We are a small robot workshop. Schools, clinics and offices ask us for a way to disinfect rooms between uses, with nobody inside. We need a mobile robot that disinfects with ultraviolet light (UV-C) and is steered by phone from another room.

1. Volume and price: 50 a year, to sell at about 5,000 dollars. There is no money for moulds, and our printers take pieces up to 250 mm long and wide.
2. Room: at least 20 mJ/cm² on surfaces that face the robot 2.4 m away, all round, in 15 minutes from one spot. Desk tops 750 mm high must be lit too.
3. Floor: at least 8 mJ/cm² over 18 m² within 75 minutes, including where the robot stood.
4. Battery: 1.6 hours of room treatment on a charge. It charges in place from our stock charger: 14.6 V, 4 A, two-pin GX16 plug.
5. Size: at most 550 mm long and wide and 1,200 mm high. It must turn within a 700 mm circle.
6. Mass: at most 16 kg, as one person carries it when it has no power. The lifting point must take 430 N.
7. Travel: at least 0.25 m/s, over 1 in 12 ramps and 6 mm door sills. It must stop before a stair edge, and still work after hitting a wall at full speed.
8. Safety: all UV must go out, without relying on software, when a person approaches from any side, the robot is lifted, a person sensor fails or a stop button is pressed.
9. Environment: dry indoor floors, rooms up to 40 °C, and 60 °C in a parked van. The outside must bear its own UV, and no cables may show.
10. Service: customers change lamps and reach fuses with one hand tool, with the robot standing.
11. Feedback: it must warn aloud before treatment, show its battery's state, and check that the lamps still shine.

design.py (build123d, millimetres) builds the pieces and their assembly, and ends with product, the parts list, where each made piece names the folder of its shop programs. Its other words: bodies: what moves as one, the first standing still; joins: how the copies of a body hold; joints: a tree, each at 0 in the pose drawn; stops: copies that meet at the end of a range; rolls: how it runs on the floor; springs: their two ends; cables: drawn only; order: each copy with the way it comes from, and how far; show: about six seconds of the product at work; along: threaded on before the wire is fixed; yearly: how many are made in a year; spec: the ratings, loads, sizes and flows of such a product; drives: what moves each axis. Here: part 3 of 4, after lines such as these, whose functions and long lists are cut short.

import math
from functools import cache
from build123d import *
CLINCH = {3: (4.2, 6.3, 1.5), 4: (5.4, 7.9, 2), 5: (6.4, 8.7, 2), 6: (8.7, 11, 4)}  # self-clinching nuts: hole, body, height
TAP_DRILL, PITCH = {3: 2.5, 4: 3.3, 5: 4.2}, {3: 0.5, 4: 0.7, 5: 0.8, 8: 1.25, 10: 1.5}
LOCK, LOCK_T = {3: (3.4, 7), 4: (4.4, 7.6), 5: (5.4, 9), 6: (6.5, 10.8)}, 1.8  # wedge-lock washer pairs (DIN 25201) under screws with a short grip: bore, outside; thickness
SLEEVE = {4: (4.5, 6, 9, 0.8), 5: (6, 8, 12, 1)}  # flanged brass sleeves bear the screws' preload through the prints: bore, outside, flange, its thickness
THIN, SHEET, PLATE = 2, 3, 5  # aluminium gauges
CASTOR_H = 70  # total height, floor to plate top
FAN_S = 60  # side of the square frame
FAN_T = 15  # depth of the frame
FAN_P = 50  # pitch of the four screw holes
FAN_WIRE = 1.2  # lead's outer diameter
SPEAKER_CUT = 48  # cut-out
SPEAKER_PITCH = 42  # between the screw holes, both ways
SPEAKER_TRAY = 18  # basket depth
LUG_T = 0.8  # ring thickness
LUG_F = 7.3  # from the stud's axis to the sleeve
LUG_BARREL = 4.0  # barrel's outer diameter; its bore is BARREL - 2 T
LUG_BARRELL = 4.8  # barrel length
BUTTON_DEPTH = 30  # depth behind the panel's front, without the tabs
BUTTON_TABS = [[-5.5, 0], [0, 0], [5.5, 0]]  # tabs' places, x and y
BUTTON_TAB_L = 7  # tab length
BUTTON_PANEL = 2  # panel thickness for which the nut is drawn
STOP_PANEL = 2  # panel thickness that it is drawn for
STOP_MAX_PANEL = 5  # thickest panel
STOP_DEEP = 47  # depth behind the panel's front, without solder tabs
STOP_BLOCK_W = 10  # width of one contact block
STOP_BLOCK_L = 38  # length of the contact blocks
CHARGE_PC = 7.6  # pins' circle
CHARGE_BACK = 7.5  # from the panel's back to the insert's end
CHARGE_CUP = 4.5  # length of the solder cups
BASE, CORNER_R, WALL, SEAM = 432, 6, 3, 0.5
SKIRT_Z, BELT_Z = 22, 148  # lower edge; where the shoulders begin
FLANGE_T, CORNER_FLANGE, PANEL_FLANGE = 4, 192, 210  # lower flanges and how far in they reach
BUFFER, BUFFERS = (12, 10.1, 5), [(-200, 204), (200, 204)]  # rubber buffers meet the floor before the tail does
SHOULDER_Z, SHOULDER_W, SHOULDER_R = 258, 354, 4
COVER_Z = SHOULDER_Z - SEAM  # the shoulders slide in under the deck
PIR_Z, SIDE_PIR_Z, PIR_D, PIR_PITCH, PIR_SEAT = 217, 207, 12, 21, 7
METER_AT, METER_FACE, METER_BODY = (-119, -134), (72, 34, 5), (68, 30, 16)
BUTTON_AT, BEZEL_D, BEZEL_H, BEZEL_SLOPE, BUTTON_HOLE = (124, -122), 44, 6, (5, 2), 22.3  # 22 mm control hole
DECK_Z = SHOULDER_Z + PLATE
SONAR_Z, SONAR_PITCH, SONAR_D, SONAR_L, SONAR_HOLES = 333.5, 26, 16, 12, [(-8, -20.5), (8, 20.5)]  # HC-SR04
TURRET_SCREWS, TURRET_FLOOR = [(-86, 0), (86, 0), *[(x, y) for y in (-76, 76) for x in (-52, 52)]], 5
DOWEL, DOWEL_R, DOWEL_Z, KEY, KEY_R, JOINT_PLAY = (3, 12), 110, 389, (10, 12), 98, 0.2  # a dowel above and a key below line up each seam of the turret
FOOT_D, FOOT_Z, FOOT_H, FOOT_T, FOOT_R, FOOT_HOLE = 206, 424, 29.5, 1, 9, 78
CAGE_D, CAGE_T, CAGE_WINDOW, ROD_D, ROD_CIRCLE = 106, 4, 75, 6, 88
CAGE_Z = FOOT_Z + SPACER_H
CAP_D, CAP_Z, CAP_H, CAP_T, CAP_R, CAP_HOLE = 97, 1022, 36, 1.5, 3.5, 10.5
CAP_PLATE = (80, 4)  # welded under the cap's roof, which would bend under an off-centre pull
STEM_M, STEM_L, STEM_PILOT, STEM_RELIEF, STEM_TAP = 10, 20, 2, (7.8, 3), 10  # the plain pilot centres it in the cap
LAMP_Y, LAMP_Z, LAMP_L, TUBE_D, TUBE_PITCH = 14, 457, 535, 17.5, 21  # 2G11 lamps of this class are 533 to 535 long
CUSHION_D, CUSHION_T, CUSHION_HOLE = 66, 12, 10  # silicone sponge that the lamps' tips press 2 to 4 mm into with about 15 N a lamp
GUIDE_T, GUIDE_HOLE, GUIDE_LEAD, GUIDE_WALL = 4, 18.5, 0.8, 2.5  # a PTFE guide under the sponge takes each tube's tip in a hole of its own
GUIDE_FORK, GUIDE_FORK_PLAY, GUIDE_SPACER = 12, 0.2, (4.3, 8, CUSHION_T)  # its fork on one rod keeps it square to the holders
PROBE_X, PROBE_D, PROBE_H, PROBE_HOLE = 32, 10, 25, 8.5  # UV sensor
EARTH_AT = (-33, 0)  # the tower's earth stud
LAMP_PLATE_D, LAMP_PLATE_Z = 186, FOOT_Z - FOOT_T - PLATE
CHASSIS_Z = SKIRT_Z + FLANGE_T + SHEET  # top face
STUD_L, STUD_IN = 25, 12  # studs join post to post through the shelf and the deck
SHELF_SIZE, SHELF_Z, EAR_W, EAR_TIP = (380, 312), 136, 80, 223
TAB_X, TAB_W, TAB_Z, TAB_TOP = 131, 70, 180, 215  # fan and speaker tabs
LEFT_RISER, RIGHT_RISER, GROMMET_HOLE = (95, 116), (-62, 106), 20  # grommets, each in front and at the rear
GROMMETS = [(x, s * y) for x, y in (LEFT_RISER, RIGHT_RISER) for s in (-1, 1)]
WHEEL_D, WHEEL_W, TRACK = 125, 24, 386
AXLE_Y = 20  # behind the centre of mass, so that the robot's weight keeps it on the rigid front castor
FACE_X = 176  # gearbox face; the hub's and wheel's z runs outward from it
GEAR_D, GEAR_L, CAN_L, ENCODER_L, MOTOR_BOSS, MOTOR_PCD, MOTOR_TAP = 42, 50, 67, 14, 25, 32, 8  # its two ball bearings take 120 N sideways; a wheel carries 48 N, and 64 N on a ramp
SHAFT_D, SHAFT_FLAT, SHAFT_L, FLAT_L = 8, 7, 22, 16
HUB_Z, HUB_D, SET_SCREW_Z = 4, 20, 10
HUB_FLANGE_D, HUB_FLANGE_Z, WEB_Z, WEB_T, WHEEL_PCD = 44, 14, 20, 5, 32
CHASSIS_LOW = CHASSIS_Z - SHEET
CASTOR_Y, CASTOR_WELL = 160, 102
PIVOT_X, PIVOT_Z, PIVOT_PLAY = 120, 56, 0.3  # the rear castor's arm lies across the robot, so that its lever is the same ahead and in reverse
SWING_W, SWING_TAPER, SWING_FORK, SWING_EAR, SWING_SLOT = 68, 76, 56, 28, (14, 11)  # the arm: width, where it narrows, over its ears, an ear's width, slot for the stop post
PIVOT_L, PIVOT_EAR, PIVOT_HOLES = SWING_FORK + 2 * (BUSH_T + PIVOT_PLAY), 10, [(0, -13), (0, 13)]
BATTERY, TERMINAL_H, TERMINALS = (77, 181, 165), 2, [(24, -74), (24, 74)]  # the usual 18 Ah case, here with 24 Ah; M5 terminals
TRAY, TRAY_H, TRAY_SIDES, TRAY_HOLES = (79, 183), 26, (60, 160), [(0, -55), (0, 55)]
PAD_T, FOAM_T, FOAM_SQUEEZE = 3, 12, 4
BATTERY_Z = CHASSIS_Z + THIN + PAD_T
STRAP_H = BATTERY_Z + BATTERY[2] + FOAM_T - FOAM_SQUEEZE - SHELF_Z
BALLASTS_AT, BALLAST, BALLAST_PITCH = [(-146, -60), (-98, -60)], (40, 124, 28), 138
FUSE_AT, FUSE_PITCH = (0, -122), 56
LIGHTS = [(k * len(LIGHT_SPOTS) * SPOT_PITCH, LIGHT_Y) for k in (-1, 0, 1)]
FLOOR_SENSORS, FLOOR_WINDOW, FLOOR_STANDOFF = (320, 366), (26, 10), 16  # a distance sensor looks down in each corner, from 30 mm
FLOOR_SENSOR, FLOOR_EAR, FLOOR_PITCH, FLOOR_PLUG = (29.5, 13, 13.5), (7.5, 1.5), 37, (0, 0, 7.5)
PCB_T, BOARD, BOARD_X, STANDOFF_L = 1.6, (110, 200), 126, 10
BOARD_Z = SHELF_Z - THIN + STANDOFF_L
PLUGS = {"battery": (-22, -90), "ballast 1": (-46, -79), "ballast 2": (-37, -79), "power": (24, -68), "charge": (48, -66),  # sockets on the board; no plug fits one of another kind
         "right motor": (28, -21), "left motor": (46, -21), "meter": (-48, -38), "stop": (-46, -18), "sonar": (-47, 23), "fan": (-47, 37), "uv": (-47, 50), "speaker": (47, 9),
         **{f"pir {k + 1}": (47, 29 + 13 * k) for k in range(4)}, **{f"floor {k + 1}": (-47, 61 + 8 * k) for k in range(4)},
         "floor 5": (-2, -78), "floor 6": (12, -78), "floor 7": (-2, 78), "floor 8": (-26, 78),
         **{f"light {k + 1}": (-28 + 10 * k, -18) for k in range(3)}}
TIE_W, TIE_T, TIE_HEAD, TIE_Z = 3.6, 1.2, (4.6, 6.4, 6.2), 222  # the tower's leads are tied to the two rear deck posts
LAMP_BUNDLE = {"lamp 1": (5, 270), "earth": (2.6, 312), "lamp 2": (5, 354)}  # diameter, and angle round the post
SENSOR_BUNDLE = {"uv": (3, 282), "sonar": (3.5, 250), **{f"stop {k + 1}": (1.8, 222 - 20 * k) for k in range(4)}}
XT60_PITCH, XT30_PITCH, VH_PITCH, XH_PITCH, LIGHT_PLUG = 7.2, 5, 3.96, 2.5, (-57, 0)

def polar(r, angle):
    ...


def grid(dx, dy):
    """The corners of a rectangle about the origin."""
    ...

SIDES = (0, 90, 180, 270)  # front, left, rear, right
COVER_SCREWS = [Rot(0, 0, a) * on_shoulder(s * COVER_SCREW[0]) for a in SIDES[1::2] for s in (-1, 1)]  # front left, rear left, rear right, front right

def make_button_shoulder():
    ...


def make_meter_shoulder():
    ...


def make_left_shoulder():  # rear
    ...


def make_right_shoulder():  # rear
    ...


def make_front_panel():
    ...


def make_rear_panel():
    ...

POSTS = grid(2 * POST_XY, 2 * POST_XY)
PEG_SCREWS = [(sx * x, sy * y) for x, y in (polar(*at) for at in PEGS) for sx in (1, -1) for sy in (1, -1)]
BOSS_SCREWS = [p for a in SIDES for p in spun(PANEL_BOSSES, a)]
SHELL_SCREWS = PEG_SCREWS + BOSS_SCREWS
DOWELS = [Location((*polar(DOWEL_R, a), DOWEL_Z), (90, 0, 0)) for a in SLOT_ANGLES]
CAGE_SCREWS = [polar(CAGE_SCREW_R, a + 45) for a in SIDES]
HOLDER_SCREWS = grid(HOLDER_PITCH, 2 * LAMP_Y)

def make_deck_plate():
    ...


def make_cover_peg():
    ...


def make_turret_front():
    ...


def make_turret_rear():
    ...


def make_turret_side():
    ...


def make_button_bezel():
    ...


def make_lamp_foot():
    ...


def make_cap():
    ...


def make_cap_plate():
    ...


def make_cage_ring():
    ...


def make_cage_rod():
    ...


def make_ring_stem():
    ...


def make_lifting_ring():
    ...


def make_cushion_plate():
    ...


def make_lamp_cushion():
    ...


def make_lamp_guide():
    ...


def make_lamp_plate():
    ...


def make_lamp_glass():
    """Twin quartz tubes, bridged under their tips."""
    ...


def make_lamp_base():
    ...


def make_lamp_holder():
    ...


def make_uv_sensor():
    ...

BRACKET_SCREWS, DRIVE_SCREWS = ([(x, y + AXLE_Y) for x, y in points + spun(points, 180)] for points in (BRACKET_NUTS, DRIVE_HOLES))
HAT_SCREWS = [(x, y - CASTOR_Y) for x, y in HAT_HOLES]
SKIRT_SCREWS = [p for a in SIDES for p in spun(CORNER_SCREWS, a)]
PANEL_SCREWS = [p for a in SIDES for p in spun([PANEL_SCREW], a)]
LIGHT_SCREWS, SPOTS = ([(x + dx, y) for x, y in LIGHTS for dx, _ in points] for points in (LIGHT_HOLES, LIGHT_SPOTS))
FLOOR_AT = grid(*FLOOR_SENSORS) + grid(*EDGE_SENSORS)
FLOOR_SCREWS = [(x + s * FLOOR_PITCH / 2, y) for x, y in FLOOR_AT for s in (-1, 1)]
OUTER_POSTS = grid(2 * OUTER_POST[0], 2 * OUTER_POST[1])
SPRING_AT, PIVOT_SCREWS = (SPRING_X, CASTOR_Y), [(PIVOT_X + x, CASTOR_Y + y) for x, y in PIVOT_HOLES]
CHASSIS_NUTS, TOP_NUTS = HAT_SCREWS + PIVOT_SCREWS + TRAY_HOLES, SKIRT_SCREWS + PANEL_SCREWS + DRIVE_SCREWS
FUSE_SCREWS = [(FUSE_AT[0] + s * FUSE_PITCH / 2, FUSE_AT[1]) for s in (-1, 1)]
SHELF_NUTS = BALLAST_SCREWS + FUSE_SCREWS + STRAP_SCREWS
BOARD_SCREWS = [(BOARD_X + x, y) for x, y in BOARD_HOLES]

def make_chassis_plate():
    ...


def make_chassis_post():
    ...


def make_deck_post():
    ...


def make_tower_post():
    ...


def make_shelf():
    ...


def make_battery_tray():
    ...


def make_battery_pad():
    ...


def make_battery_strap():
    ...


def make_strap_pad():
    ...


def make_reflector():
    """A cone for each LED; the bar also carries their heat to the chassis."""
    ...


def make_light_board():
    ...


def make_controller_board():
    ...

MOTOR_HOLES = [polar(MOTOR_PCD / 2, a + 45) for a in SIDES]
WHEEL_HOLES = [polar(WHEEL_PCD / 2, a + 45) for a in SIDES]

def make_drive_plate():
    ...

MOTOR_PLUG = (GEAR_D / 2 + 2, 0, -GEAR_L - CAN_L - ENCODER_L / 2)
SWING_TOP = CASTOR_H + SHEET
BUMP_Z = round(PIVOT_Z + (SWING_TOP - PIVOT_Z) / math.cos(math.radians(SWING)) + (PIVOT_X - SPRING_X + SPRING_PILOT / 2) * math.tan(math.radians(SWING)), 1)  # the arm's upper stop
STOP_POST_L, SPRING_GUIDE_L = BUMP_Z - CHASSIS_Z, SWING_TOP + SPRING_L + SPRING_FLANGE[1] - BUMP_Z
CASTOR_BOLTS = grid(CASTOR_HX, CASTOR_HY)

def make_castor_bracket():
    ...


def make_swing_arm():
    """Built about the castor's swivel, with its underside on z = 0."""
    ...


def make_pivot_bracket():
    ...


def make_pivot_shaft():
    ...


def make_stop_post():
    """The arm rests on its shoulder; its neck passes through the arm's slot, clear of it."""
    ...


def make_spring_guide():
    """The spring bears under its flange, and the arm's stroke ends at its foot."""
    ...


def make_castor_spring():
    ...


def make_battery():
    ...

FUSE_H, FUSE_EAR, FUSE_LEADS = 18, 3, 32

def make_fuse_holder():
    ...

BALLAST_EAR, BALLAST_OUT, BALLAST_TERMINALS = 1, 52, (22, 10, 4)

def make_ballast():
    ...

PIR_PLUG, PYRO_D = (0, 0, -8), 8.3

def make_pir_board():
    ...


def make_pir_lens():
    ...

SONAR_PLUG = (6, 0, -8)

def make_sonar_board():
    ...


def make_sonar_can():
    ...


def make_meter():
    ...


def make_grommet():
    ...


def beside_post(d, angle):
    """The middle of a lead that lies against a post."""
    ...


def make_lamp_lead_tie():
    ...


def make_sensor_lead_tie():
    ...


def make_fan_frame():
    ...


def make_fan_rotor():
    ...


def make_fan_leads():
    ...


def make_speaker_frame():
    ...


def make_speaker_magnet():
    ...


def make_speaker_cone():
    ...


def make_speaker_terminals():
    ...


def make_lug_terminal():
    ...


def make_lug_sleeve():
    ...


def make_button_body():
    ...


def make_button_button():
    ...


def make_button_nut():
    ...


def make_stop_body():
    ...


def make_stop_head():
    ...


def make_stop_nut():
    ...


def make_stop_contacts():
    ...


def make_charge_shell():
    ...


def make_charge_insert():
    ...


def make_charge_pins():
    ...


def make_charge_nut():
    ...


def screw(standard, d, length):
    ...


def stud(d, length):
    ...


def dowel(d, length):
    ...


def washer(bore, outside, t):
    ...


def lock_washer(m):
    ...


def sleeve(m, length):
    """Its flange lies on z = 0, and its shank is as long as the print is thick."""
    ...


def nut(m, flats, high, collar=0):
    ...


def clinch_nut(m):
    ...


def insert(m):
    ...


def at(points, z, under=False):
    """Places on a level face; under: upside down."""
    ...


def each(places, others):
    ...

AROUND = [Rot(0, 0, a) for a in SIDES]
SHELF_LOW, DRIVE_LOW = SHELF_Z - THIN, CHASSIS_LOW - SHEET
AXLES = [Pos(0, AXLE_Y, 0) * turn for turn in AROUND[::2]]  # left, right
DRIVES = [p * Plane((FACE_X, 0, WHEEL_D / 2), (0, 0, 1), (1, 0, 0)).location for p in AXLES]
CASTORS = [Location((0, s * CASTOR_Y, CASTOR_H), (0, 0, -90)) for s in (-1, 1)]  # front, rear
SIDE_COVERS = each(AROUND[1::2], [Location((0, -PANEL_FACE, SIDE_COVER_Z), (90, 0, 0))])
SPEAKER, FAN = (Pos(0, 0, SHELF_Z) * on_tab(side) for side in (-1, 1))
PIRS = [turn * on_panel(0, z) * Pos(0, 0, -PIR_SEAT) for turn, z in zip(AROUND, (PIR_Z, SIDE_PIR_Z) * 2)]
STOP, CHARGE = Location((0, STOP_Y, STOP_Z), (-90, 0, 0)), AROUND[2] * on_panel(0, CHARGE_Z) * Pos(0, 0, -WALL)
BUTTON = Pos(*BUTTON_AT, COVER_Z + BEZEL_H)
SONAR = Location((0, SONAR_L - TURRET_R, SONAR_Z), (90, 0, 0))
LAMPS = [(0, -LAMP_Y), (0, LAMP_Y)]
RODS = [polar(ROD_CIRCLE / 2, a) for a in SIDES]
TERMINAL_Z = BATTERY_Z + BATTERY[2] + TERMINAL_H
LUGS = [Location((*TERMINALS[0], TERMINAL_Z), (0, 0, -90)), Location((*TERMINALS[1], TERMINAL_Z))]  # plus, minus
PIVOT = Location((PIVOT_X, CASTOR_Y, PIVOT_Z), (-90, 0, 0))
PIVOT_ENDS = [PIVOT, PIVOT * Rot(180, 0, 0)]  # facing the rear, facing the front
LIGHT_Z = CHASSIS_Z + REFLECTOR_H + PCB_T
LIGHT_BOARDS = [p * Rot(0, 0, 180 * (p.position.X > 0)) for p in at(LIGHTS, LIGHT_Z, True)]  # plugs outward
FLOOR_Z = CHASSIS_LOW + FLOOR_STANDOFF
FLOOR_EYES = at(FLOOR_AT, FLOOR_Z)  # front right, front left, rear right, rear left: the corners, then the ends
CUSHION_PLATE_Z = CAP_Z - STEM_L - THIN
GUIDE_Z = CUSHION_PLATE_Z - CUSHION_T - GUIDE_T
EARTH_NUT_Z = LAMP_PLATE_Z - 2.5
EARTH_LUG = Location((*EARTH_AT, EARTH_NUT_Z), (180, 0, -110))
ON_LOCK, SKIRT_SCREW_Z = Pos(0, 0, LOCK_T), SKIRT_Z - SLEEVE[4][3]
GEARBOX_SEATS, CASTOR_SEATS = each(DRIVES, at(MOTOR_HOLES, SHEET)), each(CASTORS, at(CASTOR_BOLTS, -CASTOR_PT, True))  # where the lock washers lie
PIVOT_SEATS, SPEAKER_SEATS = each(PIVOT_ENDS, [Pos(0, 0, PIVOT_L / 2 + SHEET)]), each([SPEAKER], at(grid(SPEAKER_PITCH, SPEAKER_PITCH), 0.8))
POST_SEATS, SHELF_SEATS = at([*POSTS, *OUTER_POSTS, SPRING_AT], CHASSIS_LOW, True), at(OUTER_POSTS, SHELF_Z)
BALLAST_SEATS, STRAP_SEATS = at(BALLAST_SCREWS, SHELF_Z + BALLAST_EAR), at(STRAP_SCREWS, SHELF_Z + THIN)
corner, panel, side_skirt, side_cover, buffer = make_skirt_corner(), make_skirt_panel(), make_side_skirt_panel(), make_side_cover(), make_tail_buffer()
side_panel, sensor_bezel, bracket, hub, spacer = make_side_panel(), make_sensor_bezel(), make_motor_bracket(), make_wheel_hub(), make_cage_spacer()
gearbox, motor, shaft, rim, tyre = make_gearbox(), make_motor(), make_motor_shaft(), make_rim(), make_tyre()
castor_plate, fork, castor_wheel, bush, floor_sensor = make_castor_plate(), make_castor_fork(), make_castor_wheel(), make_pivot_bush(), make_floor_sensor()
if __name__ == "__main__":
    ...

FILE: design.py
    chassis_post, deck_post, tower_post, reflector, light_board = make_chassis_post(), make_deck_post(), make_tower_post(), make_reflector(), make_light_board()
    ballast, lug, lug_sleeve, grommet, peg, pir_board, pir_lens, can = make_ballast(), make_lug_terminal(), make_lug_sleeve(), make_grommet(), make_cover_peg(), make_pir_board(), make_pir_lens(), make_sonar_can()
    drive_plate, turret_side, rod, glass, lamp_base, holder = make_drive_plate(), make_turret_side(), make_cage_rod(), make_lamp_glass(), make_lamp_base(), make_lamp_holder()
    assembly = Compound(children=[
        Pos(0, 0, CHASSIS_LOW) * make_chassis_plate(),  # Chassis plate-1
        *[p * clinch_nut(4) for p in at(CHASSIS_NUTS, CHASSIS_LOW, True)],  # Chassis nut
        *[p * clinch_nut(4) for p in at(TOP_NUTS, CHASSIS_Z)],  # Upper chassis nut
        *[p * clinch_nut(3) for p in at(LIGHT_SCREWS, CHASSIS_LOW, True)],  # Light nut

        *[p * Pos(0, 0, DRIVE_LOW) * drive_plate for p in AXLES],  # Drive plate
        *[p * clinch_nut(4) for p in at(BRACKET_SCREWS, DRIVE_LOW, True)],  # Drive nut
        *[p * screw("ISO7380", 4, 10) for p in at(DRIVE_SCREWS, DRIVE_LOW, True)],  # Drive screw
        *[p * Pos(FACE_X, 0, CHASSIS_LOW) * bracket for p in AXLES],  # Motor bracket
        *[p * gearbox for p in DRIVES],  # Gearbox
        *[p * motor for p in DRIVES],  # Motor
        *[p * shaft for p in DRIVES],  # Motor shaft
        *[p * lock_washer(4) for p in GEARBOX_SEATS],  # Gearbox lock washer
        *[p * ON_LOCK * screw("ISO7380", 4, 12) for p in GEARBOX_SEATS],  # Gearbox screw
        *[p * hub for p in DRIVES],  # Wheel hub
        *[p * Location((SHAFT_FLAT - SHAFT_D / 2 + 8, 0, SET_SCREW_Z), (0, 90, 0)) * screw("ISO4026", 5, 8) for p in DRIVES],  # Set screw
        *[p * rim for p in DRIVES],  # Wheel rim
        *[p * tyre for p in DRIVES],  # Tyre
        *[p * screw("ISO7380", 4, 10) for p in each(DRIVES, at(WHEEL_HOLES, WEB_Z + WEB_T))],  # Wheel screw

        *[p * screw("ISO7380", 4, 10) for p in at(BRACKET_SCREWS, CHASSIS_LOW + SHEET) + at(HAT_SCREWS + PIVOT_SCREWS, CHASSIS_Z + SHEET)],  # Bracket screw

        Pos(0, -CASTOR_Y, CHASSIS_Z) * make_castor_bracket(),  # Castor bracket-1
        Pos(0, CASTOR_Y, CASTOR_H) * make_swing_arm(),  # Swing arm-1
        *[p * castor_plate for p in CASTORS],  # Castor plate
        *[p * fork for p in CASTORS],  # Castor fork
        *[p * castor_wheel for p in CASTORS],  # Castor wheel
        *[p * clinch_nut(6) for p in each(CASTORS, at(CASTOR_BOLTS, SHEET))],  # Castor nut
        *[p * lock_washer(6) for p in CASTOR_SEATS],  # Castor lock washer
        *[p * ON_LOCK * screw("ISO7380", 6, 12) for p in CASTOR_SEATS],  # Castor screw
        Pos(PIVOT_X, CASTOR_Y, CHASSIS_Z) * make_pivot_bracket(),  # Pivot bracket-1
        PIVOT * Pos(0, 0, -PIVOT_L / 2) * make_pivot_shaft(),  # Pivot shaft-1
        *[p * Pos(0, 0, SWING_FORK / 2) * bush for p in PIVOT_ENDS],  # Pivot bush
        *[p * lock_washer(5) for p in PIVOT_SEATS],  # Pivot lock washer
        *[p * ON_LOCK * screw("ISO7380", 5, 16) for p in PIVOT_SEATS],  # Pivot screw
        Pos(*SPRING_AT, CHASSIS_Z) * make_stop_post(),  # Stop post-1
        Pos(*SPRING_AT, SWING_TOP) * make_castor_spring(),  # Castor spring-1
        Pos(*SPRING_AT, BUMP_Z) * make_spring_guide(),  # Spring guide-1
        Pos(*SPRING_AT, BUMP_Z + SPRING_GUIDE_L) * screw("ISO7380", 5, 40),  # Spring screw-1

        *[p * reflector for p in at(LIGHTS, CHASSIS_Z)],  # Reflector
        *[p * light_board for p in LIGHT_BOARDS],  # Light board
        *[p * screw("ISO7380", 3, 12) for p in at(LIGHT_SCREWS, LIGHT_Z)],  # Light screw
        *[p * washer(3, CLINCH[3][0], FLOOR_STANDOFF) for p in at(FLOOR_SCREWS, CHASSIS_LOW)],  # Sensor standoff
        *[p * floor_sensor for p in FLOOR_EYES],  # Floor sensor
        *[p * screw("ISO7380", 3, 6) for p in at(FLOOR_SCREWS, FLOOR_Z + FLOOR_EAR[1])],  # Floor sensor screw

        *[p * chassis_post for p in at(POSTS + OUTER_POSTS, CHASSIS_Z)],  # Chassis post
        *[p * lock_washer(5) for p in POST_SEATS],  # Post lock washer
        *[p * ON_LOCK * screw("ISO7380", 5, 16) for p in POST_SEATS],  # Post screw
        Pos(0, 0, SHELF_Z) * make_shelf(),  # Shelf-1
        *[p * lock_washer(5) for p in SHELF_SEATS],  # Shelf lock washer
        *[p * ON_LOCK * screw("ISO7380", 5, 16) for p in SHELF_SEATS],  # Shelf screw
        *[p * stud(5, STUD_L) for z in (SHELF_LOW, SHOULDER_Z) for p in at(POSTS, z - STUD_IN + STUD_L)],  # Post stud
        *[p * deck_post for p in at(POSTS, SHELF_Z)],  # Deck post
        *[p * clinch_nut(4) for p in at(SHELF_NUTS, SHELF_LOW, True)],  # Shelf nut
        *[p * washer(3, CLINCH[3][0], STANDOFF_L) for p in at(BOARD_SCREWS, SHELF_LOW)],  # Board standoff
        *[p * grommet for p in at(GROMMETS, SHELF_Z)],  # Grommet
        Pos(BOARD_X, 0, BOARD_Z) * make_controller_board(),  # Controller board-1
        *[p * screw("ISO7380", 3, 6) for p in at(BOARD_SCREWS, BOARD_Z + PCB_T)],  # Board screw
        *[p * ballast for p in at(BALLASTS_AT, SHELF_Z)],  # Lamp ballast
        Pos(*FUSE_AT, SHELF_Z) * make_fuse_holder(),  # Main fuse-1
        *[p * lock_washer(4) for p in BALLAST_SEATS],  # Ballast lock washer
        *[p * screw("ISO7380", 4, 8) for p in each(BALLAST_SEATS, [ON_LOCK]) + at(FUSE_SCREWS, SHELF_Z + FUSE_EAR)],  # Unit screw
        FAN * make_fan_frame(),  # Fan frame-1
        FAN * make_fan_rotor(),  # Fan rotor-1
        FAN * make_fan_leads(),  # Fan leads-1
        *[FAN * p * clinch_nut(4) for p in at(grid(FAN_P, FAN_P), -THIN, True)],  # Fan nut
        *[FAN * p * screw("ISO7380", 4, 20) for p in at(grid(FAN_P, FAN_P), FAN_T)],  # Fan screw
        SPEAKER * make_speaker_frame(),  # Speaker frame-1
        SPEAKER * make_speaker_magnet(),  # Speaker magnet-1
        SPEAKER * make_speaker_cone(),  # Speaker cone-1
        SPEAKER * make_speaker_terminals(),  # Speaker terminals-1
        *[SPEAKER * p * clinch_nut(3) for p in at(grid(SPEAKER_PITCH, SPEAKER_PITCH), -THIN, True)],  # Speaker nut
        *[p * lock_washer(3) for p in SPEAKER_SEATS],  # Speaker lock washer
        *[p * ON_LOCK * screw("ISO7380", 3, 10) for p in SPEAKER_SEATS],  # Speaker screw

        Pos(0, 0, CHASSIS_Z) * make_battery_tray(),  # Battery tray-1
        *[p * screw("ISO7380", 4, 8) for p in at(TRAY_HOLES, CHASSIS_Z + THIN)],  # Tray screw
        Pos(0, 0, CHASSIS_Z + THIN) * make_battery_pad(),  # Battery pad-1
        Pos(0, 0, BATTERY_Z) * make_battery(),  # Battery-1
        Pos(0, 0, SHELF_Z) * make_battery_strap(),  # Battery strap-1
        Pos(0, 0, SHELF_Z + STRAP_H - FOAM_T) * make_strap_pad(),  # Strap pad-1
        *[p * lock_washer(4) for p in STRAP_SEATS],  # Strap lock washer
        *[p * ON_LOCK * screw("ISO7380", 4, 10) for p in STRAP_SEATS],  # Strap screw
        *[p * lug for p in LUGS],  # Battery lug
        *[p * lug_sleeve for p in LUGS],  # Lug sleeve
        *[p * screw("ISO7380", 5, 10) for p in at(TERMINALS, TERMINAL_Z + LUG_T)],  # Terminal screw

        *[turn * corner for turn in AROUND],  # Skirt corner
        *[turn * panel for turn in AROUND[::2]],  # Skirt panel
        *[turn * side_skirt for turn in AROUND[1::2]],  # Side skirt panel
        *[p * side_cover for p in SIDE_COVERS],  # Side cover
        *[p * buffer for p in at(BUFFERS, SKIRT_Z)],  # Tail buffer
        *[p * sleeve(4, FLANGE_T) for p in at(SKIRT_SCREWS + PANEL_SCREWS, SKIRT_Z, True)],  # Skirt sleeve
        *[p * screw("ISO7380", 4, 12) for p in at(SKIRT_SCREWS, SKIRT_SCREW_Z, True)],  # Corner screw
        *[p * screw("ISO4762", 4, 12) for p in at([p for p in PANEL_SCREWS if p[1] < 1], SKIRT_SCREW_Z, True)],  # Panel screw
        at(PANEL_SCREWS, SKIRT_SCREW_Z, True)[2] * screw("ISO7380", 4, 12),  # Tail screw-1

        Location() * make_button_shoulder(),  # Button shoulder-1
        Location() * make_meter_shoulder(),  # Meter shoulder-1
        Location() * make_left_shoulder(),  # Left shoulder-1
        Location() * make_right_shoulder(),  # Right shoulder-1
        *[p * Pos(0, 0, -WALL) * insert(4) for p in COVER_SCREWS],  # Cover insert
        *[p * screw("ISO10642", 4, 10) for p in COVER_SCREWS],  # Cover screw
        *[p * peg for p in at(PEG_SCREWS, SHOULDER_Z)],  # Cover peg
        AROUND[0] * make_front_panel(),  # Front panel-1
        *[turn * side_panel for turn in AROUND[1::2]],  # Side panel
        AROUND[2] * make_rear_panel(),  # Rear panel-1
        *[p * insert(4) for p in at(BOSS_SCREWS, SHOULDER_Z)],  # Panel insert
        Pos(0, 0, SHOULDER_Z) * make_deck_plate(),  # Deck plate-1
        *[p * screw("ISO10642", 4, 12) for p in at(SHELL_SCREWS, DECK_Z)],  # Deck screw
        *[p * clinch_nut(5) for p in at(TURRET_SCREWS, SHOULDER_Z, True)],  # Deck nut
        *[p * pir_board for p in PIRS],  # PIR sensor
        *[p * pir_lens for p in PIRS],  # PIR lens
        *[p * Pos(0, 0, PIR_SEAT) * sensor_bezel for p in PIRS[1::2]],  # Sensor bezel
        *[p * screw("TAPPING", 2.2, 6.5) for p in each(PIRS, at([(-PIR_PITCH / 2, 0), (PIR_PITCH / 2, 0)], -PCB_T, True))],  # PIR screw
        Pos(*METER_AT, COVER_Z) * make_meter(),  # Voltage indicator-1
        Pos(*BUTTON_AT, COVER_Z) * make_button_bezel(),  # Button bezel-1
        BUTTON * make_button_body(),  # Power switch-1
        BUTTON * make_button_button(),  # Power button-1
        BUTTON * Pos(0, 0, BUTTON_PANEL - BEZEL_H - WALL) * make_button_nut(),  # Power switch nut-1
        STOP * make_stop_body(),  # Emergency stop body-1
        STOP * make_stop_head(),  # Emergency stop head-1
        STOP * Pos(0, 0, STOP_PANEL - STOP_MAX_PANEL) * make_stop_nut(),  # Emergency stop nut-1
        STOP * Rot(0, 0, 90) * make_stop_contacts(),  # Emergency stop contacts-1
        CHARGE * make_charge_shell(),  # Charge socket-1
        CHARGE * make_charge_insert(),  # Charge insert-1
        CHARGE * make_charge_pins(),  # Charge pins-1
        CHARGE * Pos(0, 0, WALL - 2) * make_charge_nut(),  # Charge socket nut-1

        *[p * tower_post for p in at(POSTS, DECK_Z)],  # Tower post
        Location() * make_turret_front(),  # Turret front-1
        Location() * make_turret_rear(),  # Turret rear-1
        *[turn * turret_side for turn in AROUND[::2]],  # Turret side
        *[p * Pos(0, 0, -DOWEL[1] / 2) * dowel(*DOWEL) for p in DOWELS],  # Turret dowel
        *[p * sleeve(5, TURRET_FLOOR) for p in at(TURRET_SCREWS, DECK_Z + TURRET_FLOOR)],  # Turret sleeve
        *[p * screw("ISO7380", 5, 16) for p in at(TURRET_SCREWS, DECK_Z + TURRET_FLOOR + SLEEVE[5][3])],  # Turret screw
        SONAR * make_sonar_board(),  # Ultrasonic sensor-1
        *[SONAR * Pos(0, s * SONAR_PITCH / 2, 0) * can for s in (-1, 1)],  # Ultrasonic can
        *[SONAR * p * screw("TAPPING", 2.2, 6.5) for p in at(SONAR_HOLES, -PCB_T, True)],  # Ultrasonic screw
        Pos(0, 0, LAMP_PLATE_Z) * make_lamp_plate(),  # Lamp plate-1
        *[p * screw("ISO10642", 5, 16) for p in at(POSTS, LAMP_PLATE_Z + PLATE)],  # Lamp plate screw
        *[p * clinch_nut(4) for p in at(CAGE_SCREWS, LAMP_PLATE_Z, True)],  # Cage nut
        *[p * holder for p in at(LAMPS, LAMP_PLATE_Z + PLATE)],  # Lamp holder
        *[p * screw("ISO7380", 3, 10) for p in at(HOLDER_SCREWS, LAMP_PLATE_Z, True)],  # Holder screw
        Pos(PROBE_X, 0, LAMP_PLATE_Z + PLATE) * make_uv_sensor(),  # UV sensor-1
        Pos(PROBE_X, 0, LAMP_PLATE_Z - 4) * nut(8, 13, 4),  # UV sensor nut-1
        Pos(*EARTH_AT, LAMP_PLATE_Z + PLATE) * screw("ISO10642", 5, 16),  # Earth stud-1
        Pos(*EARTH_AT, EARTH_NUT_Z) * nut(5, 8, 2.5),  # Earth stud nut-1
        EARTH_LUG * lug,  # Earth lug-1
        EARTH_LUG * lug_sleeve,  # Earth lug sleeve-1
        EARTH_LUG * Pos(0, 0, LUG_T) * nut(5, 8, 4.7, 1.5),  # Earth lock nut-1
        Pos(*POSTS[2], TIE_Z) * make_lamp_lead_tie(),  # Lamp lead tie-1
        Pos(*POSTS[3], TIE_Z) * make_sensor_lead_tie(),  # Sensor lead tie-1
        Pos(0, 0, FOOT_Z) * make_lamp_foot(),  # Lamp foot-1
        *[p * lamp_base for p in at(LAMPS, LAMP_Z)],  # Lamp base
        *[p * glass for p in at(LAMPS, LAMP_Z)],  # Lamp tube
        *[p * spacer for p in at(CAGE_SCREWS, FOOT_Z)],  # Cage spacer
        Pos(0, 0, CAGE_Z) * make_cage_ring(),  # Cage ring-1
        *[p * rod for p in at(RODS, CAGE_Z)],  # Cage rod
        *[p * lock_washer(4) for p in at(CAGE_SCREWS, CAGE_Z + CAGE_T)],  # Cage lock washer
        *[p * screw("ISO7380", 4, 20) for p in at(CAGE_SCREWS, CAGE_Z + CAGE_T + LOCK_T)],  # Cage screw
        Pos(0, 0, CAP_Z) * make_cap(),  # Cap-1
        Pos(0, 0, CAP_Z) * make_ring_stem(),  # Ring stem-1
        Pos(0, 0, CAP_Z) * make_lifting_ring(),  # Lifting ring-1
        Pos(0, 0, CAP_Z - CAP_T - CAP_PLATE[1]) * make_cap_plate(),  # Cap plate-1
        Location((0, 0, CAP_Z - CAP_T - CAP_PLATE[1]), (180, 0, 0)) * nut(STEM_M, 16, 8.4, 3),  # Stem nut-1
        Pos(0, 0, CUSHION_PLATE_Z) * make_cushion_plate(),  # Cushion plate-1
        Pos(0, 0, CUSHION_PLATE_Z - CUSHION_T) * make_lamp_cushion(),  # Lamp cushion-1
        Pos(0, 0, GUIDE_Z + GUIDE_T) * washer(*GUIDE_SPACER),  # Guide spacer-1
        Pos(0, 0, GUIDE_Z) * make_lamp_guide(),  # Lamp guide-1
        Pos(0, 0, GUIDE_Z - 0.8) * washer(4.3, 9, 0.8),  # Guide washer-1
        Location((0, 0, GUIDE_Z - 0.8), (180, 0, 0)) * screw("ISO7380", 4, 25),  # Cushion screw-1
    ])


# ---------------------------------------------------------------- Wiring

def lead(d, colour, *corners):
    """A cable laid from corner to corner, with bends of four diameters' radius."""
    points = [Vector(p) for p in corners]
    ways = [(b - a).normalized() for a, b in zip(points, points[1:])]
    through = [(points[0], ways[0])]
    for p, a, b in zip(points[1:], ways, ways[1:]):
        back = 4 * d * math.tan(math.radians(a.get_angle(b)) / 2)
        through += [(p - a * back, a), (p + b * back, b)]
    through.append((points[-1], ways[-1]))
    return {"d": d, "finish": f"{colour} plastic", "through": [["chassis", [round(v, 2) for v in p], [round(v, 4) for v in way]] for p, way in through]}


def plug(name, z, dx=0, dy=0):
    """Down from height z into a socket of the controller board."""
    x, y = BOARD_X + PLUGS[name][0] + dx, PLUGS[name][1] + dy
    return (x, y, z), (x, y, BOARD_Z + PCB_T)


def across(name, x, z, dy=0):
    """Along x at height z, and down into a socket."""
    return (x, PLUGS[name][1] + dy, z), *plug(name, z, dy=dy)


def along(name, y, z, dx=0, dy=0):
    """Along y at height z, and down into a socket."""
    return (BOARD_X + PLUGS[name][0] + dx, y, z), *plug(name, z, dx, dy)


def leaves(place, point, way, length):
    """Where a cable leaves a part, and its first corner."""
    return (place * Pos(point)).position, (place * Pos(Vector(point) + Vector(way) * length)).position


BACK, OUT, POLES = (0, 0, -1), (1, 0, 0), ((-1, "red"), (1, "black"))
XT60, XT30, VH, XH = XT60_PITCH / 2, XT30_PITCH / 2, VH_PITCH / 2, XH_PITCH / 2
LUG_WIRE = (LUG_F + LUG_BARRELL - 0.8, 0, LUG_BARREL / 2)
LUG_Z, FUSE_Z, BALLAST_Z = TERMINAL_Z + LUG_WIRE[2], SHELF_Z + FUSE_H, SHELF_Z + BALLAST[2] + BALLAST_TERMINALS[2]
LOW_RUN, MOTOR_RUN, EDGE_RUN, LIGHT_RUN, ENCODER_RUN, POWER_RUN, LAMP_RUN, FLOOR_RUN, LOOP_RUN, SIGNAL_RUN = 92, 108.5, 159, 166, 178, 186, 195, 200, 212, 222  # levels of the harness
FRONT_LANE, REAR_LANE, INNER_LANE, OUTER_LANE = -104, 104, 70, 162  # the harness keeps out of the battery's way up
TOWER_LOOP = [(0, -75, 365), (-85, -25, 345), (-85, 25, 325), (-25, 25, 305)]  # slack that lets the lamp plate be laid beside the turret


def ballast_lead(k, s):
    (x, y), name, z = BALLASTS_AT[k], f"ballast {k + 1}", POWER_RUN + 6 - 8 * k + 2 * s
    x, y = x - s * XT30, y - BALLAST_OUT
    return (x, y, BALLAST_Z), (x, y, z + 4), *along(name, y, z + 4, dy=-s * XT30)


def tied(name, low):
    """Down through the deck and along a post, through its tie, to height low."""
    bundle, post_at = (LAMP_BUNDLE, POSTS[2]) if name in LAMP_BUNDLE else (SENSOR_BUNDLE, POSTS[3])
    x, y = (a + b for a, b in zip(post_at, beside_post(*bundle[name])))
    return (x, y, TIE_Z + 12), (x, y, low)


def tower_loop(lower, side=1):
    return [(side * x, y, z - lower) for x, y, z in TOWER_LOOP]


def lamp_lead(k):
    (x, y), (_, lamp), (over, under) = BALLASTS_AT[k], LAMPS[k], tied(f"lamp {k + 1}", LAMP_RUN)
    corner = (under[0], y + BALLAST_OUT) if k else (x, under[1])
    return ((0, lamp, LAMP_PLATE_Z + PLATE), (0, lamp, LAMP_PLATE_Z - 43 - 8 * k), *tower_loop(8 * k), over, under, (*corner, LAMP_RUN), (x, y + BALLAST_OUT, LAMP_RUN),
            (x, y + BALLAST_OUT, BALLAST_Z))


def earth_lead():
    (over, under), (x, y) = tied("earth", POWER_RUN), BALLASTS_AT[1]
    x, y = x + 8, y + BALLAST_OUT
    return *leaves(EARTH_LUG, LUG_WIRE, OUT, 18), (-30, 30, 385), (-12, -30, 385), *tower_loop(-8), over, under, (x, y + 30, POWER_RUN), (x, y, POWER_RUN), (x, y, BALLAST_Z)


def stop_lead(k, end, block):
    over, under = tied(f"stop {k + 1}", POWER_RUN - 2.5 * k)
    return *leaves(STOP, (end * (STOP_BLOCK_L / 2 - 5), block * STOP_BLOCK_W / 2, 1 - STOP_DEEP), BACK, 36), over, under, *across("stop", under[0], under[2], (2 * k - 3) * VH)


def motor_lead(k):
    """A loop under the shelf lets the drive be plugged in before it is lifted; then up through a rear grommet."""
    start, top = leaves(DRIVES[k], MOTOR_PLUG, OUT, MOTOR_RUN - WHEEL_D / 2 - MOTOR_PLUG[0])
    (x, y), out, name = (LEFT_RISER, RIGHT_RISER)[k], math.copysign(150, top.X), ("left motor", "right motor")[k]
    return start, top, (out, AXLE_Y, MOTOR_RUN), (out, y, MOTOR_RUN), (x, y, MOTOR_RUN), (x, y, ENCODER_RUN), *(along(name, y, ENCODER_RUN) if k else [
        (OUTER_LANE, y, ENCODER_RUN), (OUTER_LANE, 10, ENCODER_RUN), *plug(name, ENCODER_RUN)])


def light_lead(k, s):
    """Up from a floor light, through the nearest front grommet, to its socket."""
    x, y = LEFT_RISER if LIGHTS[k][0] > 0 else RIGHT_RISER
    x, y, low, high = x + 2 * s, -y + 4 * (k % 2) - 2, LOW_RUN + 4 * k + s, LIGHT_RUN + 4 * k + s
    start, top = leaves(LIGHT_BOARDS[k], (LIGHT_PLUG[0], LIGHT_PLUG[1] - s, 0), BACK, low - 12 - LIGHT_Z)
    socket = PLUGS[f"light {k + 1}"][1] + s * XH
    return start, top, (x, y, low), (x, y, high), (INNER_LANE, y, high), (INNER_LANE, socket, high), *plug(f"light {k + 1}", high, dy=s * XH)


def floor_lead(k):
    """Up from a floor sensor, through the nearest grommet, to its socket."""
    start, top = leaves(FLOOR_EYES[k], FLOOR_PLUG, (0, 0, 1), SHELF_LOW - 14 - FLOOR_Z - FLOOR_PLUG[2])
    (x, y), z, name = LEFT_RISER if start.X > 0 else RIGHT_RISER, FLOOR_RUN + 4 * (k % 2), f"floor {k + 1}"
    y = math.copysign(y + 5, start.Y)
    lane = [(INNER_LANE + 6, y, z)] * (x < 0)
    return start, top, (x, y, top.Z), (x, y, z), *lane, *plug(name, z)


def edge_lead(k):
    """Up from a floor sensor at either end, through the nearest grommet, and low over the board to its socket."""
    start, top = leaves(FLOOR_EYES[k], FLOOR_PLUG, (0, 0, 1), SHELF_LOW - 14 - FLOOR_Z - FLOOR_PLUG[2])
    left, name = start.X > 0, f"floor {k + 1}"
    (x, y), aside, z = (LEFT_RISER, -5, EDGE_RUN + 5) if left else (RIGHT_RISER, 5, EDGE_RUN)
    x, y = x + aside, math.copysign(y, start.Y)
    return start, top, (x, y, top.Z), (x, y, z), *(plug(name, z) if left else along(name, y, z))


def meter_lead(s):
    """With a loop that lets its shoulder be drawn off and unplugged."""
    (x, y), z = METER_AT, LOOP_RUN + s
    return ((x + s, y, COVER_Z - METER_BODY[2]), (x + s, y, z), (x + s, -10, z), (x + 30, -10, z), (x + 30, FRONT_LANE, z), *along("meter", FRONT_LANE, z, dy=s))


def power_lead(s):
    """With a loop that lets its shoulder be drawn off and unplugged."""
    z = LOOP_RUN + s
    start, under = leaves(BUTTON, (s * BUTTON_TABS[2][0], 0, -BUTTON_DEPTH - BUTTON_TAB_L), BACK, COVER_Z + BEZEL_H - BUTTON_DEPTH - BUTTON_TAB_L - z)
    return start, under, (under.X, 10, z), *along("power", 10, z, dy=s * VH)


cables = [
    lead(3.6, "red", *leaves(LUGS[0], LUG_WIRE, OUT, TERMINALS[0][1] - FUSE_AT[1] - LUG_WIRE[0]), (-FUSE_LEADS / 2, FUSE_AT[1], LUG_Z), (-FUSE_LEADS / 2, FUSE_AT[1], FUSE_Z)),
    lead(3.6, "red", (FUSE_LEADS / 2, FUSE_AT[1], FUSE_Z), (FUSE_LEADS / 2, FUSE_AT[1], POWER_RUN), *along("battery", FUSE_AT[1], POWER_RUN, XT60)),
    lead(3.6, "black", (LUGS[1] * Pos(LUG_WIRE)).position, *along("battery", TERMINALS[1][1], LUG_Z, -XT60)),
    *[lead(3, colour, *ballast_lead(k, s)) for k in (0, 1) for s, colour in POLES],
    *[lead(5, "white", *lamp_lead(k)) for k in (0, 1)],  # four cores
    lead(2.6, "green", *earth_lead()),
    *[lead(5, "black", *motor_lead(k)) for k in (0, 1)],  # six cores
    *[lead(1.5, colour, *light_lead(k, s)) for k in range(3) for s, colour in POLES],
    lead(3, "grey", *leaves(PIRS[0], PIR_PLUG, BACK, 40), (0, FRONT_LANE, SIGNAL_RUN), (150, FRONT_LANE, SIGNAL_RUN), (150, PLUGS["pir 1"][1], SIGNAL_RUN), *plug("pir 1", 205)),  # three cores
    lead(3, "grey", *leaves(PIRS[1], PIR_PLUG, BACK, 56), *across("pir 2", 142, 192)),
    lead(3, "grey", *leaves(PIRS[3], PIR_PLUG, BACK, 48), (-146, REAR_LANE + 6, SIGNAL_RUN), (132, REAR_LANE + 6, SIGNAL_RUN), (132, PLUGS["pir 3"][1], 212), *plug("pir 3", 198)),
    lead(3, "grey", *leaves(PIRS[2], PIR_PLUG, BACK, 40), (0, REAR_LANE, SIGNAL_RUN - 5), (140, REAR_LANE, SIGNAL_RUN - 5), (140, PLUGS["pir 4"][1], 204), *plug("pir 4", 194)),
    *[lead(3, "grey", *floor_lead(k)) for k in range(4)],  # three cores
    *[lead(3, "grey", *edge_lead(k)) for k in range(4, 8)],
    lead(3.5, "grey", *leaves(SONAR, SONAR_PLUG, BACK, 20), (85, -20, 295), (48, 22, 285), *tied("sonar", 196), *plug("sonar", 176)),  # four cores
    lead(3, "grey", (PROBE_X, 0, LAMP_PLATE_Z + PLATE - 14), (PROBE_X, 0, 385), *tower_loop(-16, -1), *tied("uv", 208), *plug("uv", 188)),  # three cores
    *[lead(1.6, colour, *meter_lead(s)) for s, colour in POLES],
    *[lead(1.8, "red", *power_lead(s)) for s in (-1, 1)],
    *[lead(1.8, "yellow", *stop_lead(k, end, block)) for k, (end, block) in enumerate([(1, 1), (-1, 1), (1, -1), (-1, -1)])],
    *[lead(2.4, colour, *leaves(CHARGE, (s * CHARGE_PC / 2, 0, -CHARGE_BACK - CHARGE_CUP), BACK, 30), (-s * XT30, 128, z), (OUTER_LANE, 128, z), (OUTER_LANE, -40, z),
           *plug("charge", z, dy=s * XT30)) for s, colour in POLES for z in [POWER_RUN - 1.5 * s]],
    *[lead(1.2, colour, *leaves(FAN, (s * FAN_WIRE / 2, -FAN_S / 2 - 12, FAN_WIRE / 2), (0, -1, 0), 8), (-TAB_X, REAR_LANE + 14, SIGNAL_RUN + s),
           *along("fan", REAR_LANE + 14, SIGNAL_RUN + s, dy=s * XH)) for s, colour in POLES],
    *[lead(1.4, colour, *leaves(SPEAKER, (3 * s, 0.8 - SPEAKER_CUT / 2, -SPEAKER_TRAY - 1.25), (0, -1, 0), 11 + s), (OUTER_LANE - 4, -SHELF_SIZE[1] / 2 + 15, 210 + s),
           *across("speaker", OUTER_LANE - 4, 210 + s, -s * 0.7)) for s, colour in POLES],
]

# ---------------------------------------------------------------- Product

def named(name, first, last=None):
    """Name-1 to Name-first, or Name-first to Name-last."""
    first, last = (1, first) if last is None else (first, last)
    return [f"{name}-{k}" for k in range(first, last + 1)]


def made(names, material, finish):
    return {name: {"folder": name.lower().replace(" ", "_"), "material": material, "finish": finish} for name in names}


def bought(name, what, finish=None, grams=None, material=None, **more):
    return {name: {"bought": what, **({"finish": finish} if finish else {}), **({"grams": grams, "material": material} if grams else {}), **more}}


def thread(d, start, end, male=False, pitch=None):
    return {"male": male, "d": d, "pitch": pitch or PITCH[d], "from": list(start), "to": list(end)}


def put(copies, way=None, travel=40):
    step = {"put": [copies] if isinstance(copies, str) else copies}
    return {**step, "from": [round(v, 5) for v in way], "travel": travel} if way else step


def outward(place, sign=1):
    return tuple(Plane(place).z_dir * sign)


def hinge(name, on, moves, place):
    return {"name": name, "type": "hinge", "on": on, "moves": moves, "at": list(place.position), "axis": list(outward(place))}


GREY, BLUE, ALU, STEEL = "#7f817e paint", "#1a3a8f paint", "aluminium", "stainless steel"
AL_SHEET, AL_BAR, SS = "aluminium 5052-H32", "aluminium 6061-T6", "stainless steel 304"
GEAR_MOTOR = "planetary gear motor 42 mm, 12 V, 60 rpm, 5 N m, encoder"
WHEEL = "robot drive wheel 125 x 24, non-marking rubber on polypropylene"
CASTOR = "swivel castor, top plate 60 x 60, 50 x 20 rubber, 40 kg"
FAN_UNIT, SPEAKER_UNIT = "axial fan 60 x 60 x 15, 12 V, 28 m3/h", "full-range loudspeaker 52 x 52 x 32, 8 ohm, 5 W"
PIR_UNIT, SONAR_UNIT = "PIR motion sensor module 3.3 V, 12 mm lens, 20 kohm in its output", "ultrasonic distance sensor module HC-SR04P, 3.3 V"
BUTTON_UNIT, STOP_UNIT = "panel push button 22 mm, latching, flush, 5 A", "emergency stop button 22 mm, 30 mm head, twist release, 2 NC"
CHARGE_UNIT, LAMP_UNIT = "GX aviation connector, 16 mm panel socket, 2 pins, 125 V, 7 A", "UV-C twin-tube quartz lamp 50 W, 253.7 nm, 2G11"
LUG_UNIT, TIE_UNIT = "crimp ring terminal M5, blue, 1.5-2.5 mm2", "cable tie 3.6 x 140, nylon, 180 N"
ABOVE, BELOW = (0, 0, 1), (0, 0, -1)
SHOULDERS = ["Button shoulder-1", "Left shoulder-1", "Right shoulder-1", "Meter shoulder-1"]
PANELS = ["Front panel-1", "Side panel-1", "Rear panel-1", "Side panel-2"]
CLINCHED = {"Chassis plate-1": named("Chassis nut", len(CHASSIS_NUTS)) + named("Light nut", 6) + named("Sensor standoff", len(FLOOR_SCREWS)) + named("Upper chassis nut", len(TOP_NUTS)),
            "Drive plate-1": named("Drive nut", 4), "Drive plate-2": named("Drive nut", 5, 8),
            "Shelf-1": named("Shelf nut", len(SHELF_NUTS)) + named("Board standoff", 6) + named("Fan nut", 4) + named("Speaker nut", 4),
            "Castor bracket-1": named("Castor nut", 4), "Swing arm-1": named("Castor nut", 5, 8), "Deck plate-1": named("Deck nut", len(TURRET_SCREWS)), "Lamp plate-1": named("Cage nut", 4)}
SKIRT_PANELS = ["Skirt panel-1", "Side skirt panel-1", "Skirt panel-2", "Side skirt panel-2"]
SKIRT_SLEEVES = {**{f"Skirt corner-{k}": named("Skirt sleeve", 2 * k - 1, 2 * k) for k in (1, 2, 3, 4)}, **{name: [f"Skirt sleeve-{k}"] for k, name in enumerate(SKIRT_PANELS, len(SKIRT_SCREWS) + 1)}}
TURRET_SLEEVES = {"Turret side-2": ["Turret sleeve-1"], "Turret side-1": ["Turret sleeve-2"], "Turret front-1": named("Turret sleeve", 3, 4), "Turret rear-1": named("Turret sleeve", 5, 6)}
WHEELS = ["left wheel", "right wheel"]
DIAGONALS = [(*polar(1, a - 45), 0) for a in SIDES]


def locked(name, first, last, way, travel=40):
    """Lock washers, then their screws."""
    return [put(named(f"{name} {part}", first, last), way, travel) for part in ("lock washer", "screw")]


def skirt(name, way, travel):
    """A piece of the skirt takes its sleeves on the bench."""
    group = name.lower().replace("-", " ")
    return [{"group": group, "steps": [put(name), put(SKIRT_SLEEVES[name], BELOW)]}, put(f"@{group}", way, travel)]


def drive_unit(k):
    out, back = outward(DRIVES[k - 1]), outward(DRIVES[k - 1], -1)
    axle = {"group": f"axle {k}", "steps": [
        put(f"Motor bracket-{k}"), put([f"Gearbox-{k}", f"Motor-{k}", f"Motor shaft-{k}"], back, 80), *locked("Gearbox", 4 * k - 3, 4 * k, out),
        put(f"Wheel hub-{k}", out), put(f"Set screw-{k}", ABOVE), put([f"Wheel rim-{k}", f"Tyre-{k}"], out, 60), put(named("Wheel screw", 4 * k - 3, 4 * k), out)]}
    return [{"group": f"drive {k}", "steps": [put(f"Drive plate-{k}"), put(CLINCHED[f"Drive plate-{k}"], BELOW), axle, put(f"@axle {k}", ABOVE, 60),
                                              put(named("Bracket screw", 4 * k - 3, 4 * k), ABOVE, 60)]},
            put(f"@drive {k}", BELOW, 140), put(named("Drive screw", 4 * k - 3, 4 * k), BELOW)]


def castor(k):
    return [put(named("Castor nut", 4 * k - 3, 4 * k), ABOVE), put([f"Castor plate-{k}", f"Castor fork-{k}", f"Castor wheel-{k}"], BELOW, 80),
            *[{"put": named(part, first, first + 1), "path": [[0, 0, -16], [aside, 0, 0], [0, 0, -70]]}
              for part in ("Castor lock washer", "Castor screw") for first, aside in ((4 * k - 3, -8), (4 * k - 1, 8))]]


def sensor_panel(k, *more):
    inward = outward(PIRS[k - 1], -1)
    return [{"group": f"panel {k}", "steps": [put(PANELS[k - 1]), put(named("Panel insert", 2 * k - 1, 2 * k), ABOVE), put([f"PIR sensor-{k}", f"PIR lens-{k}"], inward, 90),
                                              put(named("PIR screw", 2 * k - 1, 2 * k), inward, 90), *more]}, put(f"@panel {k}", BELOW, 160)]


def cover(k, *more):
    name, diagonal, out = SHOULDERS[k - 1], DIAGONALS[k - 1], outward(COVER_SCREWS[k - 1])
    built = [{"group": f"cover {k}", "steps": [put(name), *more]}] if more else []
    return [put(f"Cover insert-{k}", out), *built, put(f"@cover {k}" if more else name, diagonal, 240), put(f"Cover screw-{k}", out)]


order = [
    put("Chassis plate-1"), put(named("Chassis nut", len(CHASSIS_NUTS)) + named("Light nut", 6) + named("Sensor standoff", len(FLOOR_SCREWS)), BELOW), put(named("Upper chassis nut", len(TOP_NUTS)), ABOVE),
    {"group": "front castor", "steps": [put("Castor bracket-1"), *castor(1)]}, put("@front castor", ABOVE, 140),
    put(["Pivot bracket-1", "Stop post-1"], ABOVE, 110), put(named("Bracket screw", 9, 14), ABOVE, 110), *locked("Post", 9, 9, BELOW),
    {"group": "rear castor", "steps": [put("Swing arm-1"), *[put(f"Pivot bush-{k}", outward(p)) for k, p in enumerate(PIVOT_ENDS, 1)], *castor(2), put("Pivot shaft-1", outward(PIVOT), 80)]},
    put("@rear castor", ABOVE, 140), *[step for k, p in enumerate(PIVOT_ENDS, 1) for step in locked("Pivot", k, k, outward(p))],
    *[put(name, ABOVE, 60) for name in ("Castor spring-1", "Spring guide-1", "Spring screw-1")],
    put(named("Floor sensor", len(FLOOR_AT)), ABOVE, 110), put(named("Floor sensor screw", len(FLOOR_SCREWS)), ABOVE, 110),
    put(named("Reflector", 3), ABOVE, 110), put(named("Light board", 3), ABOVE, 110), put(named("Light screw", 6), ABOVE, 110),
    put("Battery tray-1", ABOVE, 110), put(named("Tray screw", 2), ABOVE, 110), put("Battery pad-1", ABOVE, 110),
    put(named("Chassis post", 8), ABOVE, 110), *locked("Post", 1, 8, BELOW),
    {"group": "shelf", "steps": [
        put("Shelf-1"), put(named("Shelf nut", len(SHELF_NUTS)) + named("Board standoff", 6), BELOW), put(named("Fan nut", 4), outward(FAN, -1), 330),
        put(named("Speaker nut", 4), outward(SPEAKER, -1), 330), put(named("Grommet", 4), ABOVE, 90),
        put(["Fan frame-1", "Fan rotor-1", "Fan leads-1"], outward(FAN)), put(named("Fan screw", 4), outward(FAN)),
        put([f"Speaker {part}-1" for part in ("frame", "magnet", "cone", "terminals")], outward(SPEAKER), 50), *locked("Speaker", 1, 4, outward(SPEAKER)),
        put(["Controller board-1", "Main fuse-1", *named("Lamp ballast", 2)], ABOVE, 90), put(named("Ballast lock washer", 4), ABOVE, 90),
        put(named("Board screw", 6) + named("Unit screw", 6), ABOVE, 90)]},
    put("@shelf", ABOVE, 60), *locked("Shelf", 1, 4, ABOVE, 110), put(named("Post stud", 4), ABOVE, 110),
    put(named("Deck post", 4), ABOVE, 90),
    *[step for k, way in enumerate(DIAGONALS, 1) for step in skirt(f"Skirt corner-{k}", way, 80)], put(named("Corner screw", 8) + named("Tail buffer", 2), BELOW),
    *[step for name in SKIRT_PANELS for step in skirt(name, BELOW, 160)], put(named("Panel screw", 3) + ["Tail screw-1"], BELOW),
    *[put(f"Side cover-{k}", outward(p)) for k, p in enumerate(SIDE_COVERS, 1)],
    *drive_unit(1), *drive_unit(2),
    {"group": "deck", "steps": [
        put("Deck plate-1"), put(CLINCHED["Deck plate-1"] + named("Cover peg", 8), BELOW), *sensor_panel(1),
        *sensor_panel(2, put("Sensor bezel-1", outward(PIRS[1]))), *sensor_panel(4, put("Sensor bezel-2", outward(PIRS[3]))),
        *sensor_panel(3, put(["Charge socket-1", "Charge insert-1", "Charge pins-1"], outward(CHARGE, -1), 90), put("Charge socket nut-1", outward(CHARGE))),
        put(named("Deck screw", 16), ABOVE)]},
    put("@deck", ABOVE, 140), put(named("Post stud", 5, 8), ABOVE), put(named("Tower post", 4), ABOVE),
    {"group": "turret", "steps": [put("Turret front-1"), put(["Ultrasonic sensor-1", *named("Ultrasonic can", 2)], (0, 1, 0), 90), put(named("Ultrasonic screw", 2), (0, 1, 0), 90),
                                  *[put(copies, (0, 1, 0), 60) for copies in (named("Turret dowel", 3, 4), named("Turret side", 2), named("Turret dowel", 2), "Turret rear-1")],
                                  put(named("Turret sleeve", len(TURRET_SCREWS)), ABOVE, 170),
                                  put(["Emergency stop body-1", "Emergency stop head-1"], outward(STOP)), put("Emergency stop nut-1", outward(STOP, -1), 30)]},
    put("@turret", ABOVE, 170), put(named("Turret screw", len(TURRET_SCREWS)), ABOVE, 170),
    put("Battery-1", ABOVE, 400), {"group": "strap", "steps": [put("Battery strap-1"), put("Strap pad-1", BELOW, 80)]}, put("@strap", ABOVE, 300), *locked("Strap", 1, 2, ABOVE, 300),
    *[put([f"Battery lug-{k}", f"Lug sleeve-{k}"], ABOVE, 240) for k in (1, 2)], put(named("Terminal screw", 2), ABOVE, 240),  # the main fuse stays out until the end
    {"put": ["Emergency stop contacts-1"], "path": [[0, -30, 0], [0, 0, 120]]},
    {"group": "lamp plate", "steps": [put("Lamp plate-1"), put(named("Cage nut", 4), BELOW), put([*named("Lamp holder", 2), "UV sensor-1"], ABOVE),
                                      put([*named("Holder screw", 4), "UV sensor nut-1"], BELOW), put("Earth stud-1", ABOVE), put("Earth stud nut-1", BELOW),
                                      put(["Earth lug-1", "Earth lug sleeve-1"], BELOW), put("Earth lock nut-1", BELOW)]},
    put("@lamp plate", ABOVE, 60), put(named("Lamp plate screw", 4), ABOVE, 60), put("Lamp foot-1", ABOVE, 80),
    {"put": ["Lamp lead tie-1", "Sensor lead tie-1"], "in_place": "tied"},  # every lead is plugged in now, with the shoulders still off
    *[put([f"Lamp base-{k}", f"Lamp tube-{k}"], ABOVE, 560) for k in (1, 2)],
    {"group": "cage", "steps": [
        put("Cage ring-1"), put(named("Cage spacer", 4), BELOW), put(named("Cage rod", 4), ABOVE), {"group": "cap", "steps": [put("Cap-1"), put("Cap plate-1", BELOW)]}, put("@cap", ABOVE), {"group": "ring", "steps": [put("Ring stem-1"), put("Lifting ring-1", ABOVE)]}, put("@ring", ABOVE),
        {"group": "cushion", "steps": [put("Cushion plate-1"), put("Lamp cushion-1", BELOW)]},
        *[put(name, BELOW, 620) for name in ("Stem nut-1", "@cushion", "Guide spacer-1")],
        {"put": ["Lamp guide-1"], "path": [[0, 0, -20], [-8, 0, 0], [0, 0, -600]]}, put("Guide washer-1", BELOW, 620), put("Cushion screw-1", BELOW, 620)]},
    put("@cage", ABOVE, 600),  # the tips are steered into the guide between the rods
    *[{"put": [f"Cage {part}-{k}"], "path": [[0, 0, 60], [2 * x, 2 * y, 0]]} for part in ("lock washer", "screw") for k, (x, y) in enumerate(CAGE_SCREWS, 1)],
    *cover(1, put("Button bezel-1", ABOVE), put(["Power switch-1", "Power button-1"], ABOVE, 60), put("Power switch nut-1", BELOW, 130)),
    *cover(2), *cover(3), *cover(4, put("Voltage indicator-1", ABOVE)),
]

product = {
    "name": "UV-C disinfection robot",
    "yearly": 50,
    "pieces": {
        **made(["Skirt corner", "Skirt panel", "Side skirt panel", "Front panel", "Side panel", "Rear panel"], "PETG", GREY),
        **made(["Button shoulder", "Meter shoulder", "Left shoulder", "Right shoulder", "Turret front", "Turret rear", "Turret side"], "PETG", BLUE),
        **made(["Sensor bezel"], "PETG", "black paint"),
        **made(["Deck plate"], AL_SHEET, GREY),
        **made(["Button bezel"], AL_BAR, "black anodised aluminium"),
        **made(["Chassis plate", "Drive plate", "Motor bracket", "Castor bracket", "Swing arm", "Pivot bracket", "Shelf", "Battery tray", "Battery strap", "Lamp plate", "Cushion plate"], AL_SHEET, ALU),
        **made(["Chassis post", "Deck post", "Tower post", "Wheel hub", "Reflector", "Cover peg", "Stop post", "Spring guide"], AL_BAR, ALU),
        **made(["Lamp foot", "Cage ring", "Cage spacer", "Cage rod", "Cap", "Cap plate", "Lifting ring", "Ring stem"], SS, STEEL),
        **made(["Pivot shaft"], "stainless steel 303", STEEL),
        **made(["Lamp guide"], "PTFE", "white plastic"),
        **made(["Castor spring"], "stainless steel 304", STEEL),
        **made(["Battery pad"], "rubber", "black rubber"),
        **made(["Strap pad"], "foam", "dark grey foam"),
        **made(["Lamp cushion"], "silicone", "white foam"),  # soft sponge sheet with an adhesive back; common foams crumble under UV-C
        **made(["Controller board"], "FR4", "green plastic"),
        **made(["Light board"], "FR4", "white plastic"),

        **bought("Gearbox", GEAR_MOTOR, "steel", 350, "steel and zinc", threads=[thread(4, (x, y, 0), (x, y, -MOTOR_TAP)) for x, y in MOTOR_HOLES]),
        **bought("Motor", GEAR_MOTOR, "grey zinc steel", 352, "zinc steel"),
        **bought("Motor shaft", GEAR_MOTOR, "steel", 11.8, "steel C45"),
        **bought("Wheel rim", WHEEL, "black plastic", 55, "PP"),
        **bought("Tyre", WHEEL, "dark grey rubber", 105, "rubber"),
        **bought("Castor plate", CASTOR, "zinc steel", 86, "zinc steel"),
        **bought("Castor fork", CASTOR, "zinc steel", 93, "zinc steel"),
        **bought("Castor wheel", CASTOR, "grey rubber", 33, "rubber"),
        **bought("Pivot bush", "flanged plain bush 10 x 12 x 7, flange 18, plastic", "dark grey plastic", 0.55, "filled pa6 with solid lubricant"),
        **bought("Battery", "LiFePO4 battery 12.8 V 24 Ah, with protection board and thermistor", "black plastic", 2700, "ABS",
                 threads=[thread(5, (x, y, BATTERY[2] + TERMINAL_H), (x, y, BATTERY[2] + TERMINAL_H - 12)) for x, y in TERMINALS]),
        **bought("Battery lug", LUG_UNIT, "tin", 0.76, "copper, tinned"),
        **bought("Lug sleeve", LUG_UNIT, "blue plastic", 0.09, "pvc"),
        **bought("Earth lug", LUG_UNIT, "tin", 0.76, "copper, tinned"),
        **bought("Earth lug sleeve", LUG_UNIT, "blue plastic", 0.09, "pvc"),
        **bought("Lamp lead tie", TIE_UNIT, "white plastic", 0.71, "pa66", flexible=True),
        **bought("Sensor lead tie", TIE_UNIT, "white plastic", 0.71, "pa66", flexible=True),
        **bought("Main fuse", "blade fuse 20 A 32 V in a screw-down holder", "black plastic", 22, "PA6"),
        **bought("Lamp ballast", "electronic ballast 12 V DC for one 50 W UV-C lamp, in a steel case", "white paint", 170, "steel"),
